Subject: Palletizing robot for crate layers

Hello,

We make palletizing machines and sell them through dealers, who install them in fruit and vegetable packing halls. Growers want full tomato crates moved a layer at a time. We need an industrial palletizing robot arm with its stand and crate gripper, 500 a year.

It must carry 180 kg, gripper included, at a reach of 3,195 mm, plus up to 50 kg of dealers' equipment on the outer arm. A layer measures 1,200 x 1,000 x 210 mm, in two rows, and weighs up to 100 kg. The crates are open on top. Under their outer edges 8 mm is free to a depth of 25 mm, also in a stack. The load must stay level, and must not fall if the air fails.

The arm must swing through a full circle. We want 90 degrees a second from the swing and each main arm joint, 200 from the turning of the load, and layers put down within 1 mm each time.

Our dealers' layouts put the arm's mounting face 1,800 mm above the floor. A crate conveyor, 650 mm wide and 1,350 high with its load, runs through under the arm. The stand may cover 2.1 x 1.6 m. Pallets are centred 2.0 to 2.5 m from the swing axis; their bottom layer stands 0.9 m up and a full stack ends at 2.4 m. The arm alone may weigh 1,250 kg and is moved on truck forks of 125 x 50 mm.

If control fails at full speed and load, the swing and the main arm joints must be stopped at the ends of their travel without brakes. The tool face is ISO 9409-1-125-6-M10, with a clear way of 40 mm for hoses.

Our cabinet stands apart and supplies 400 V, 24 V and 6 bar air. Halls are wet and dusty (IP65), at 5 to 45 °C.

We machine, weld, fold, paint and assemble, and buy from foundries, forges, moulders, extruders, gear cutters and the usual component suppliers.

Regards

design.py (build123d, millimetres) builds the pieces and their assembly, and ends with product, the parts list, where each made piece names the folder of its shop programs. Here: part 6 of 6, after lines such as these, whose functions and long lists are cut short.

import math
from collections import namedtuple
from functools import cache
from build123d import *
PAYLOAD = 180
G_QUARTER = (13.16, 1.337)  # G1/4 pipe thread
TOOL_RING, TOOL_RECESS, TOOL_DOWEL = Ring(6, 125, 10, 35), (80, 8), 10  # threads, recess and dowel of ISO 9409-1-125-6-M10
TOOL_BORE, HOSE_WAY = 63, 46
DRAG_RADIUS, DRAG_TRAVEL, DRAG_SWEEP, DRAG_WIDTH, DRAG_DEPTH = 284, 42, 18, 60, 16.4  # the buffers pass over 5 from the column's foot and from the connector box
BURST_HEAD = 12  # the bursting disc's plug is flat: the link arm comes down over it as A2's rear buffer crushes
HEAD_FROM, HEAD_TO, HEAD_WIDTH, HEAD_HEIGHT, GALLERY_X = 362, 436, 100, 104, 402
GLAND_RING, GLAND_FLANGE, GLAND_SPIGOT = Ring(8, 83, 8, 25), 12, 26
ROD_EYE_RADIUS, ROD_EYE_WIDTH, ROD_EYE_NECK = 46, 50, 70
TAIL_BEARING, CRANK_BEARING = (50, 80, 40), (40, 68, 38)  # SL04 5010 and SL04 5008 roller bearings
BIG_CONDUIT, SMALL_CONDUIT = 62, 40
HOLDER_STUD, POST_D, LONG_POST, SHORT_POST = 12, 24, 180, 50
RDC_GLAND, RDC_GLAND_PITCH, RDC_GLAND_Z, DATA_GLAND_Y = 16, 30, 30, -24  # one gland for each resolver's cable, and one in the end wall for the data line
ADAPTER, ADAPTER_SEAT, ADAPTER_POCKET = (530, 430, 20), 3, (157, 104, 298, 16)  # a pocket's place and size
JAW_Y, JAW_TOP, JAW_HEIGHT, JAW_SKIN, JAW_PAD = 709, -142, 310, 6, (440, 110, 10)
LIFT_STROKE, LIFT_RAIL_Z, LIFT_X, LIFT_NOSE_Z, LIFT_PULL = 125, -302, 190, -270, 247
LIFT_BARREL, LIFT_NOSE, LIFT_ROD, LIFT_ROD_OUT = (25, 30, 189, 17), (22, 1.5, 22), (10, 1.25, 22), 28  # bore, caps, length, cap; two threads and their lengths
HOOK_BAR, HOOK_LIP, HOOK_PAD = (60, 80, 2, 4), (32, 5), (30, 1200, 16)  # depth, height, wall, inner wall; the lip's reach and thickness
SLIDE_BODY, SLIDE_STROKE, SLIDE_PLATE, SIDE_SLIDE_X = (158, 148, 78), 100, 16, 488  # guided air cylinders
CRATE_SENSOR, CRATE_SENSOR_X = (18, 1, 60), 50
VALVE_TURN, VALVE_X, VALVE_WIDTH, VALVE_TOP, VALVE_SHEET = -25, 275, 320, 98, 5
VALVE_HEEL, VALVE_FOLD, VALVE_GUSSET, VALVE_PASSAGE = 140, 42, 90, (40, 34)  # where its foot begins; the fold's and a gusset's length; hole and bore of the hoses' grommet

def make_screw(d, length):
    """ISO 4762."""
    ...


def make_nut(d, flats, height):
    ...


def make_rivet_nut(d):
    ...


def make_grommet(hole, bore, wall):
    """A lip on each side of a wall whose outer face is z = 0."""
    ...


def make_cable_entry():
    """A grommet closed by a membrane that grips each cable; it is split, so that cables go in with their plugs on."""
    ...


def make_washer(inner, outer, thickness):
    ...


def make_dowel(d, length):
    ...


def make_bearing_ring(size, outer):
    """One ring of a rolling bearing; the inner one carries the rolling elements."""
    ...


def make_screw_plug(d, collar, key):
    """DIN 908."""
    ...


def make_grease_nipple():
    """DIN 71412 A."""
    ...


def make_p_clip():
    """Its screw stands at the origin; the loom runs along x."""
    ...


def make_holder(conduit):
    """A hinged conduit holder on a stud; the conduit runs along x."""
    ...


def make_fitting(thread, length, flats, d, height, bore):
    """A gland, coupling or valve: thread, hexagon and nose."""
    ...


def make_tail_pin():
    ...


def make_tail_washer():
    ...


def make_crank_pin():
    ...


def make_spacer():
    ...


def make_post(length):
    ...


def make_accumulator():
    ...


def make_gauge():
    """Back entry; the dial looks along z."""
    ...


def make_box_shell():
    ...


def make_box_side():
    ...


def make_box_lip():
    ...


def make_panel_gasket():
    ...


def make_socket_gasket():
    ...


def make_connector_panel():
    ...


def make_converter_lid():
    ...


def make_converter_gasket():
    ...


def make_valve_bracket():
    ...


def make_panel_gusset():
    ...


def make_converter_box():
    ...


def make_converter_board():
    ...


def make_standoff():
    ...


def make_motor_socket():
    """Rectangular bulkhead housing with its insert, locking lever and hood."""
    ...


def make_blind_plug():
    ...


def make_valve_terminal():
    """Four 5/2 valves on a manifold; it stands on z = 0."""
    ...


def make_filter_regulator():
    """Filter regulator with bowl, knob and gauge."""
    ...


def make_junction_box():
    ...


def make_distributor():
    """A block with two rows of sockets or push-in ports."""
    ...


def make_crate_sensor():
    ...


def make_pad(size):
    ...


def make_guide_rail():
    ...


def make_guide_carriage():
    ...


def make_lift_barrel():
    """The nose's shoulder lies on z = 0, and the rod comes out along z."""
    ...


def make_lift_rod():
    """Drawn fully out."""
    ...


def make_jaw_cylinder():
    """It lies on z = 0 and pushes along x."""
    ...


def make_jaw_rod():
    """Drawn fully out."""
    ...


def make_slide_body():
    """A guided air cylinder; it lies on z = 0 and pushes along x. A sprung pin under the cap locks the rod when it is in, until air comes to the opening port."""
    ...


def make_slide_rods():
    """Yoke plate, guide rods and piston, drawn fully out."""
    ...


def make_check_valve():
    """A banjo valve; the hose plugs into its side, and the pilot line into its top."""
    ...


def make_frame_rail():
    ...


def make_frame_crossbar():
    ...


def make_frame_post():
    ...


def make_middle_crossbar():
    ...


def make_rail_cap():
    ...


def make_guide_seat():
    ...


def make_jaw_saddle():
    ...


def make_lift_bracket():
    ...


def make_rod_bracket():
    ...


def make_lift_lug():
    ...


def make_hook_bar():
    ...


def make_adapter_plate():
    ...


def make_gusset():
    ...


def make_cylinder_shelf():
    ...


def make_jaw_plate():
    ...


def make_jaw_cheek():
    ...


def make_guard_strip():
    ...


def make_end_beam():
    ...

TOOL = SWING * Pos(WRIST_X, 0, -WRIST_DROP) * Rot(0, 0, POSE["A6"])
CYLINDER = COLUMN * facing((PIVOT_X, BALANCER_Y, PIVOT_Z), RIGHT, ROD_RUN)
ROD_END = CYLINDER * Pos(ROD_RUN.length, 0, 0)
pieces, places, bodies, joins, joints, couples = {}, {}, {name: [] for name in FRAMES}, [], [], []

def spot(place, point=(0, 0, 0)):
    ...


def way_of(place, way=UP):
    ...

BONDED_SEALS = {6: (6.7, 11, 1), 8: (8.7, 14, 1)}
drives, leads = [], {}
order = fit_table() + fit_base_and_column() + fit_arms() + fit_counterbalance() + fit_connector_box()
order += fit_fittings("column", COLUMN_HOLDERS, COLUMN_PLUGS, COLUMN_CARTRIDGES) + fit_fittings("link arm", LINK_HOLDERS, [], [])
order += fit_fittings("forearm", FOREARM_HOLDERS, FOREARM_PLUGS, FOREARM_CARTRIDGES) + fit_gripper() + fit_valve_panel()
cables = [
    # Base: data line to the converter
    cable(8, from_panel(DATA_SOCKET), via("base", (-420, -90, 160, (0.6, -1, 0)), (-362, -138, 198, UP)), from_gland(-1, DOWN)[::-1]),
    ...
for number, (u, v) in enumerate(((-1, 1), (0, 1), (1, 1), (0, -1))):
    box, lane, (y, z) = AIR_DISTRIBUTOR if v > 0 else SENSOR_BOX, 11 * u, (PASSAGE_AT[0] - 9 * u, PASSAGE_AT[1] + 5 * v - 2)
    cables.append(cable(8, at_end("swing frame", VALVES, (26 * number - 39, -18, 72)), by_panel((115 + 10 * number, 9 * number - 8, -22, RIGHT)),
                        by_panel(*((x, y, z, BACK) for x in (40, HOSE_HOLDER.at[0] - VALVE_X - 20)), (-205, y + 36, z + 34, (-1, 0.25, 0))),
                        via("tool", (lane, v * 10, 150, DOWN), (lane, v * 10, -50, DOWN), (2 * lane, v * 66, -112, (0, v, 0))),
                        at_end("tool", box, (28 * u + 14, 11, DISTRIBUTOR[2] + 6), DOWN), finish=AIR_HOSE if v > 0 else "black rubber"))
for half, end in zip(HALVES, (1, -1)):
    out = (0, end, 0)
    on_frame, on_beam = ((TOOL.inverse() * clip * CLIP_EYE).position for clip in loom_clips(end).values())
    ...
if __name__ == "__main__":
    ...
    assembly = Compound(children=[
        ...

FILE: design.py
        places["Crank bearing outer ring"][0] * make_bearing_ring(CRANK_BEARING, True),  # Crank bearing outer ring-1
        places["Crank bearing inner ring"][0] * make_bearing_ring(CRANK_BEARING, False),  # Crank bearing inner ring-1
        places["Spacer"][0] * make_spacer(),  # Spacer-1
        places["Tail bearing outer ring"][0] * make_bearing_ring(TAIL_BEARING, True),  # Tail bearing outer ring-1
        places["Tail bearing inner ring"][0] * make_bearing_ring(TAIL_BEARING, False),  # Tail bearing inner ring-1
        *[place * make_washer(18.7, 26, 1.5) for place in places["Bonded seal M18"]],  # Bonded seal M18
        *[place * make_accumulator() for place in places["Accumulator"]],  # Accumulator
        *[place * make_washer(13.74, 20.57, 2.03) for place in places["Bonded seal G"]],  # Bonded seal G
        places["Filling valve"][0] * make_fitting(G_QUARTER[0], 12, 19, 18, 34, 0),  # Filling valve-1
        places["Drain plug"][0] * make_screw_plug(G_QUARTER[0], 18, 6),  # Drain plug-1
        places["Pressure gauge"][0] * make_gauge(),  # Pressure gauge-1
        places["Bursting disc"][0] * make_fitting(G_QUARTER[0], 12, 19, 17, BURST_HEAD, 0),  # Bursting disc-1
        places["Breather"][0] * make_fitting(G_QUARTER[0], 10, 19, 18, 22, 7),  # Breather-1
        places["Grease nipple"][0] * make_grease_nipple(),  # Grease nipple-1
        places["Tail pin"][0] * make_tail_pin(),  # Tail pin-1
        places["Tail washer"][0] * make_tail_washer(),  # Tail washer-1
        places["Crank pin"][0] * make_crank_pin(),  # Crank pin-1
        *[place * make_screw(6, 20) for place in places["Screw M6x20"]],  # Screw M6x20
        places["Box shell"][0] * make_box_shell(),  # Box shell-1
        *[place * make_rivet_nut(5) for place in places["Rivet nut M5"]],  # Rivet nut M5
        *[place * make_box_side() for place in places["Box side"]],  # Box side
        *[place * make_box_lip() for place in places["Box lip"]],  # Box lip
        places["Converter box"][0] * make_converter_box(),  # Converter box-1
        *[place * make_standoff() for place in places["Standoff"]],  # Standoff
        places["Converter board"][0] * make_converter_board(),  # Converter board-1
        *[place * make_screw(3, 6) for place in places["Screw M3x6"]],  # Screw M3x6
        *[place * make_fitting(RDC_GLAND, 6, 20, 18, 22, 9) for place in places["Cable gland"]],  # Cable gland
        places["Converter gasket"][0] * make_converter_gasket(),  # Converter gasket-1
        places["Converter lid"][0] * make_converter_lid(),  # Converter lid-1
        *[place * make_screw(4, 12) for place in places["Screw M4x12"]],  # Screw M4x12
        *[place * make_screw(5, 20) for place in places["Screw M5x20"]],  # Screw M5x20
        *[place * make_screw(6, 25) for place in places["Screw M6x25"]],  # Screw M6x25
        *[place * make_screw(6, 12) for place in places["Screw M6x12"]],  # Screw M6x12
        *[place * make_screw(8, 16) for place in places["Screw M8x16"]],  # Screw M8x16
        *[place * make_washer(*BONDED_SEALS[6]) for place in places["Bonded seal M6"]],  # Bonded seal M6
        *[place * make_washer(*BONDED_SEALS[8]) for place in places["Bonded seal M8"]],  # Bonded seal M8
        places["Panel gasket"][0] * make_panel_gasket(),  # Panel gasket-1
        places["Connector panel"][0] * make_connector_panel(),  # Connector panel-1
        places["Socket gasket"][0] * make_socket_gasket(),  # Socket gasket-1
        *[place * make_screw(4, 16) for place in places["Screw M4x16"]],  # Screw M4x16
        places["Motor socket"][0] * make_motor_socket(),  # Motor socket-1
        *[place * make_nut(4, 7, 3.2) for place in places["Nut M4"]],  # Nut M4
        places["Data socket"][0] * make_fitting(20, 8, 27, 26, 62, 0),  # Data socket-1
        *[place * make_fitting(20, 8, 27, 22, 30, 9) for place in places["Air coupling"]],  # Air coupling
        *[place * make_nut(20, 24, 3) for place in places["Lock nut"]],  # Lock nut
        *[place * make_blind_plug() for place in places["Blind plug"]],  # Blind plug
        places["Earth stud"][0] * make_screw(8, 25),  # Earth stud-1
        *[place * make_nut(8, 13, 6.8) for place in places["Nut M8"]],  # Nut M8
        places["Harness grommet"][0] * make_cable_entry(),  # Harness grommet-1
        *[place * make_screw(5, 16) for place in places["Screw M5x16"]],  # Screw M5x16
        *[place * make_holder(BIG_CONDUIT) for place in places["Conduit holder 62"]],  # Conduit holder 62
        *[place * make_post(LONG_POST) for place in places["Long post"]],  # Long post
        *[place * make_post(SHORT_POST) for place in places["Short post"]],  # Short post
        *[place * make_holder(SMALL_CONDUIT) for place in places["Conduit holder 40"]],  # Conduit holder 40
        *[place * make_frame_rail() for place in places["Frame rail"]],  # Frame rail
        *[place * make_frame_crossbar() for place in places["Frame crossbar"]],  # Frame crossbar
        *[place * make_middle_crossbar() for place in places["Middle crossbar"]],  # Middle crossbar
        *[place * make_rivet_nut(8) for place in places["Rivet nut M8"]],  # Rivet nut M8
        *[place * make_frame_post() for place in places["Frame post"]],  # Frame post
        *[place * make_gusset() for place in places["Gusset"]],  # Gusset
        *[place * make_cylinder_shelf() for place in places["Cylinder shelf"]],  # Cylinder shelf
        *[place * make_rail_cap() for place in places["Rail cap"]],  # Rail cap
        *[place * make_guide_seat() for place in places["Guide seat"]],  # Guide seat
        *[place * make_lift_lug() for place in places["Lift lug"]],  # Lift lug
        *[place * make_guide_rail() for place in places["Guide rail"]],  # Guide rail
        *[place * make_guide_carriage() for place in places["Guide carriage"]],  # Guide carriage
        *[place * make_jaw_cylinder() for place in places["Jaw cylinder"]],  # Jaw cylinder
        *[place * make_jaw_rod() for place in places["Jaw cylinder rod"]],  # Jaw cylinder rod
        *[place * make_crate_sensor() for place in places["Crate sensor"]],  # Crate sensor
        *[place * make_nut(CRATE_SENSOR[0], 24, 4) for place in places["Sensor nut"]],  # Sensor nut
        *[place * make_slide_body() for place in places["Slide body"]],  # Slide body
        *[place * make_slide_rods() for place in places["Slide rods"]],  # Slide rods
        *[place * make_check_valve() for place in places["Check valve"]],  # Check valve
        *[place * make_jaw_plate() for place in places["Jaw plate"]],  # Jaw plate
        *[place * make_jaw_saddle() for place in places["Jaw saddle"]],  # Jaw saddle
        *[place * make_jaw_cheek() for place in places["Jaw cheek"]],  # Jaw cheek
        *[place * make_pad(JAW_PAD) for place in places["Jaw pad"]],  # Jaw pad
        *[place * make_end_beam() for place in places["End beam"]],  # End beam
        *[place * make_lift_bracket() for place in places["Lift bracket"]],  # Lift bracket
        *[place * make_rod_bracket() for place in places["Rod bracket"]],  # Rod bracket
        *[place * make_lift_barrel() for place in places["Lift cylinder"]],  # Lift cylinder
        *[place * make_lift_rod() for place in places["Lift cylinder rod"]],  # Lift cylinder rod
        *[place * make_nut(LIFT_NOSE[0], 32, 10) for place in places["Nose nut"]],  # Nose nut
        *[place * make_nut(LIFT_ROD[0], 16, 5) for place in places["Rod nut"]],  # Rod nut
        *[place * make_p_clip() for place in places["Loom clip"]],  # Loom clip
        *[place * make_hook_bar() for place in places["Hook bar"]],  # Hook bar
        *[place * make_pad(HOOK_PAD) for place in places["Hook pad"]],  # Hook pad
        *[place * make_guard_strip() for place in places["Guard strip"]],  # Guard strip
        places["Tool dowel"][0] * make_dowel(TOOL_DOWEL, 24),  # Tool dowel-1
        places["Adapter plate"][0] * make_adapter_plate(),  # Adapter plate-1
        places["Hose grommet"][0] * make_grommet(TOOL_BORE, HOSE_WAY, ADAPTER[2] - ADAPTER_SEAT),  # Hose grommet-1
        *[place * make_washer(10.5, 20, 2) for place in places["Washer M10"]],  # Washer M10
        places["Air distributor"][0] * make_distributor(),  # Air distributor-1
        places["Sensor box"][0] * make_distributor(),  # Sensor box-1
        *[place * make_screw(10, 35) for place in places["Screw M10x35"]],  # Screw M10x35
        places["Valve bracket"][0] * make_valve_bracket(),  # Valve bracket-1
        *[place * make_panel_gusset() for place in places["Panel gusset"]],  # Panel gusset
        places["Panel grommet"][0] * make_grommet(*VALVE_PASSAGE, VALVE_SHEET),  # Panel grommet-1
        places["Valve terminal"][0] * make_valve_terminal(),  # Valve terminal-1
        places["Filter regulator"][0] * make_filter_regulator(),  # Filter regulator-1
        places["Nut M12"][0] * make_nut(12, 18, 10.8),  # Nut M12-1
        *[place * make_fitting(20, 12, 24, 22, 24, 13) for place in places["Inlet gland"]],  # Inlet gland
        places["Pressure switch"][0] * make_fitting(G_QUARTER[0], 10, 19, 20, 45, 0),  # Pressure switch-1
        places["Junction box"][0] * make_junction_box(),  # Junction box-1
    ])
    product = {
        "name": "Five-axis palletizing robot with crate gripper",
        "yearly": 500,
        "pieces": pieces, "bodies": bodies, "joins": joins, "joints": joints, "couples": couples, "drives": drives, "order": order,
        "loops": [{"between": ["rod", "link arm"], "at": spot(ROD_END), "axis": way_of(ROD_END)}],
        "followers": [{"joint": "dragged stop", "between": [f"A1 buffer-{k}", "Column-1"], "pushed": True} for k in (1, 2)],
        "stops": [{"joint": "dragged stop", "at": end, "between": ["Stop shoe-1", "Base-1"]} for end in (-DRAG_TRAVEL, DRAG_TRAVEL)],
        "springs": [{"copy": "Rod bellows-1", "from": ["cylinder", spot(CYLINDER, (HEAD_TO + GLAND_FLANGE, 0, 0))], "to": ["rod", spot(ROD_END, (-ROD_EYE_NECK, 0, 0))]}],
        # The rated load is the gripper's 80 kg and a layer of 100. At full reach it asks 10.2 kN m of A2, of which the counterbalance carries 6.6 or more, 4.0 of A3 and 0.8 of A5.
        "tools": [{"on": "Tool flange-1", "at": spot(TOOL), "payload_kg": PAYLOAD}],
        # Supply, all from the cabinet, which stands apart and holds the inverters, the brake outputs and the two-channel stop circuit that cuts them:
        #   400 V three-phase from a 600 V bus, by the motor socket: A1, A2 and A3 motors 27 A, 67 A peak, on 6 mm2; A5 and A6 motors 8 A, 20 A peak, on 1.5 mm2
        #   24 V, 5 A for the five brakes, by the motor socket and two cores of each power cable; each output has its fuse in the cabinet
        #   earth from the motor socket to the panel's stud, the base and the table, by each power cable to its motor's link, and by the small conduit to the link arm
        #   24 V, 0.3 A at most for the converter board, by the data socket and a 1 A fuse; it reads resolver and winding sensor of each motor by a cable of its own
        #   24 V, 0.6 A and field bus for the valve terminal and the gripper's sensor box, by the data socket and the junction box; 6 bar air by the coupling, the large conduit and the filter regulator
        #   the terminal reads the pressure switch; the sensor box reads two end switches on each of the ten cylinders and the two crate sensors, by the looms; the robot lifts only on all of these
        "cables": cables,
        "show": [{"move": {"A2": 4, "A3": -2, "A5": -2}, "seconds": 0.8},
                 {"move": {"left jaw": SLIDE_STROKE, "right jaw": SLIDE_STROKE, "front hook": SLIDE_STROKE, "rear hook": SLIDE_STROKE}, "seconds": 0.5},
                 {"move": {"A2": -58, "A3": 22, "A5": 36}, "seconds": 1.2},
                 {"move": {"A1": 110, "A6": -20}, "seconds": 1.5},
                 {"move": {"A2": -18, "A3": 32, "A5": -14}, "seconds": 0.9},
                 {"move": {"left jaw": 0, "right jaw": 0, "front hook": 0, "rear hook": 0}, "seconds": 0.5},
                 {"move": {"A2": -45, "A3": 5, "A5": 40, "lift": LIFT_STROKE}, "seconds": 0.7},
                 {"move": {"A1": 0, "A2": 0, "A3": 0, "A5": 0, "A6": 0, "lift": 0}, "seconds": 1.5}],
        # Each foot takes four M20 floor anchors; the cell's fence guards all that moves.
        "stands": False, "mounted": [f"Table foot-{k}" for k in range(1, 5)],
        "spec": {"grams": (1089 + 830 + 80) * 1000, "volts": 400, "ip": 65},
    }
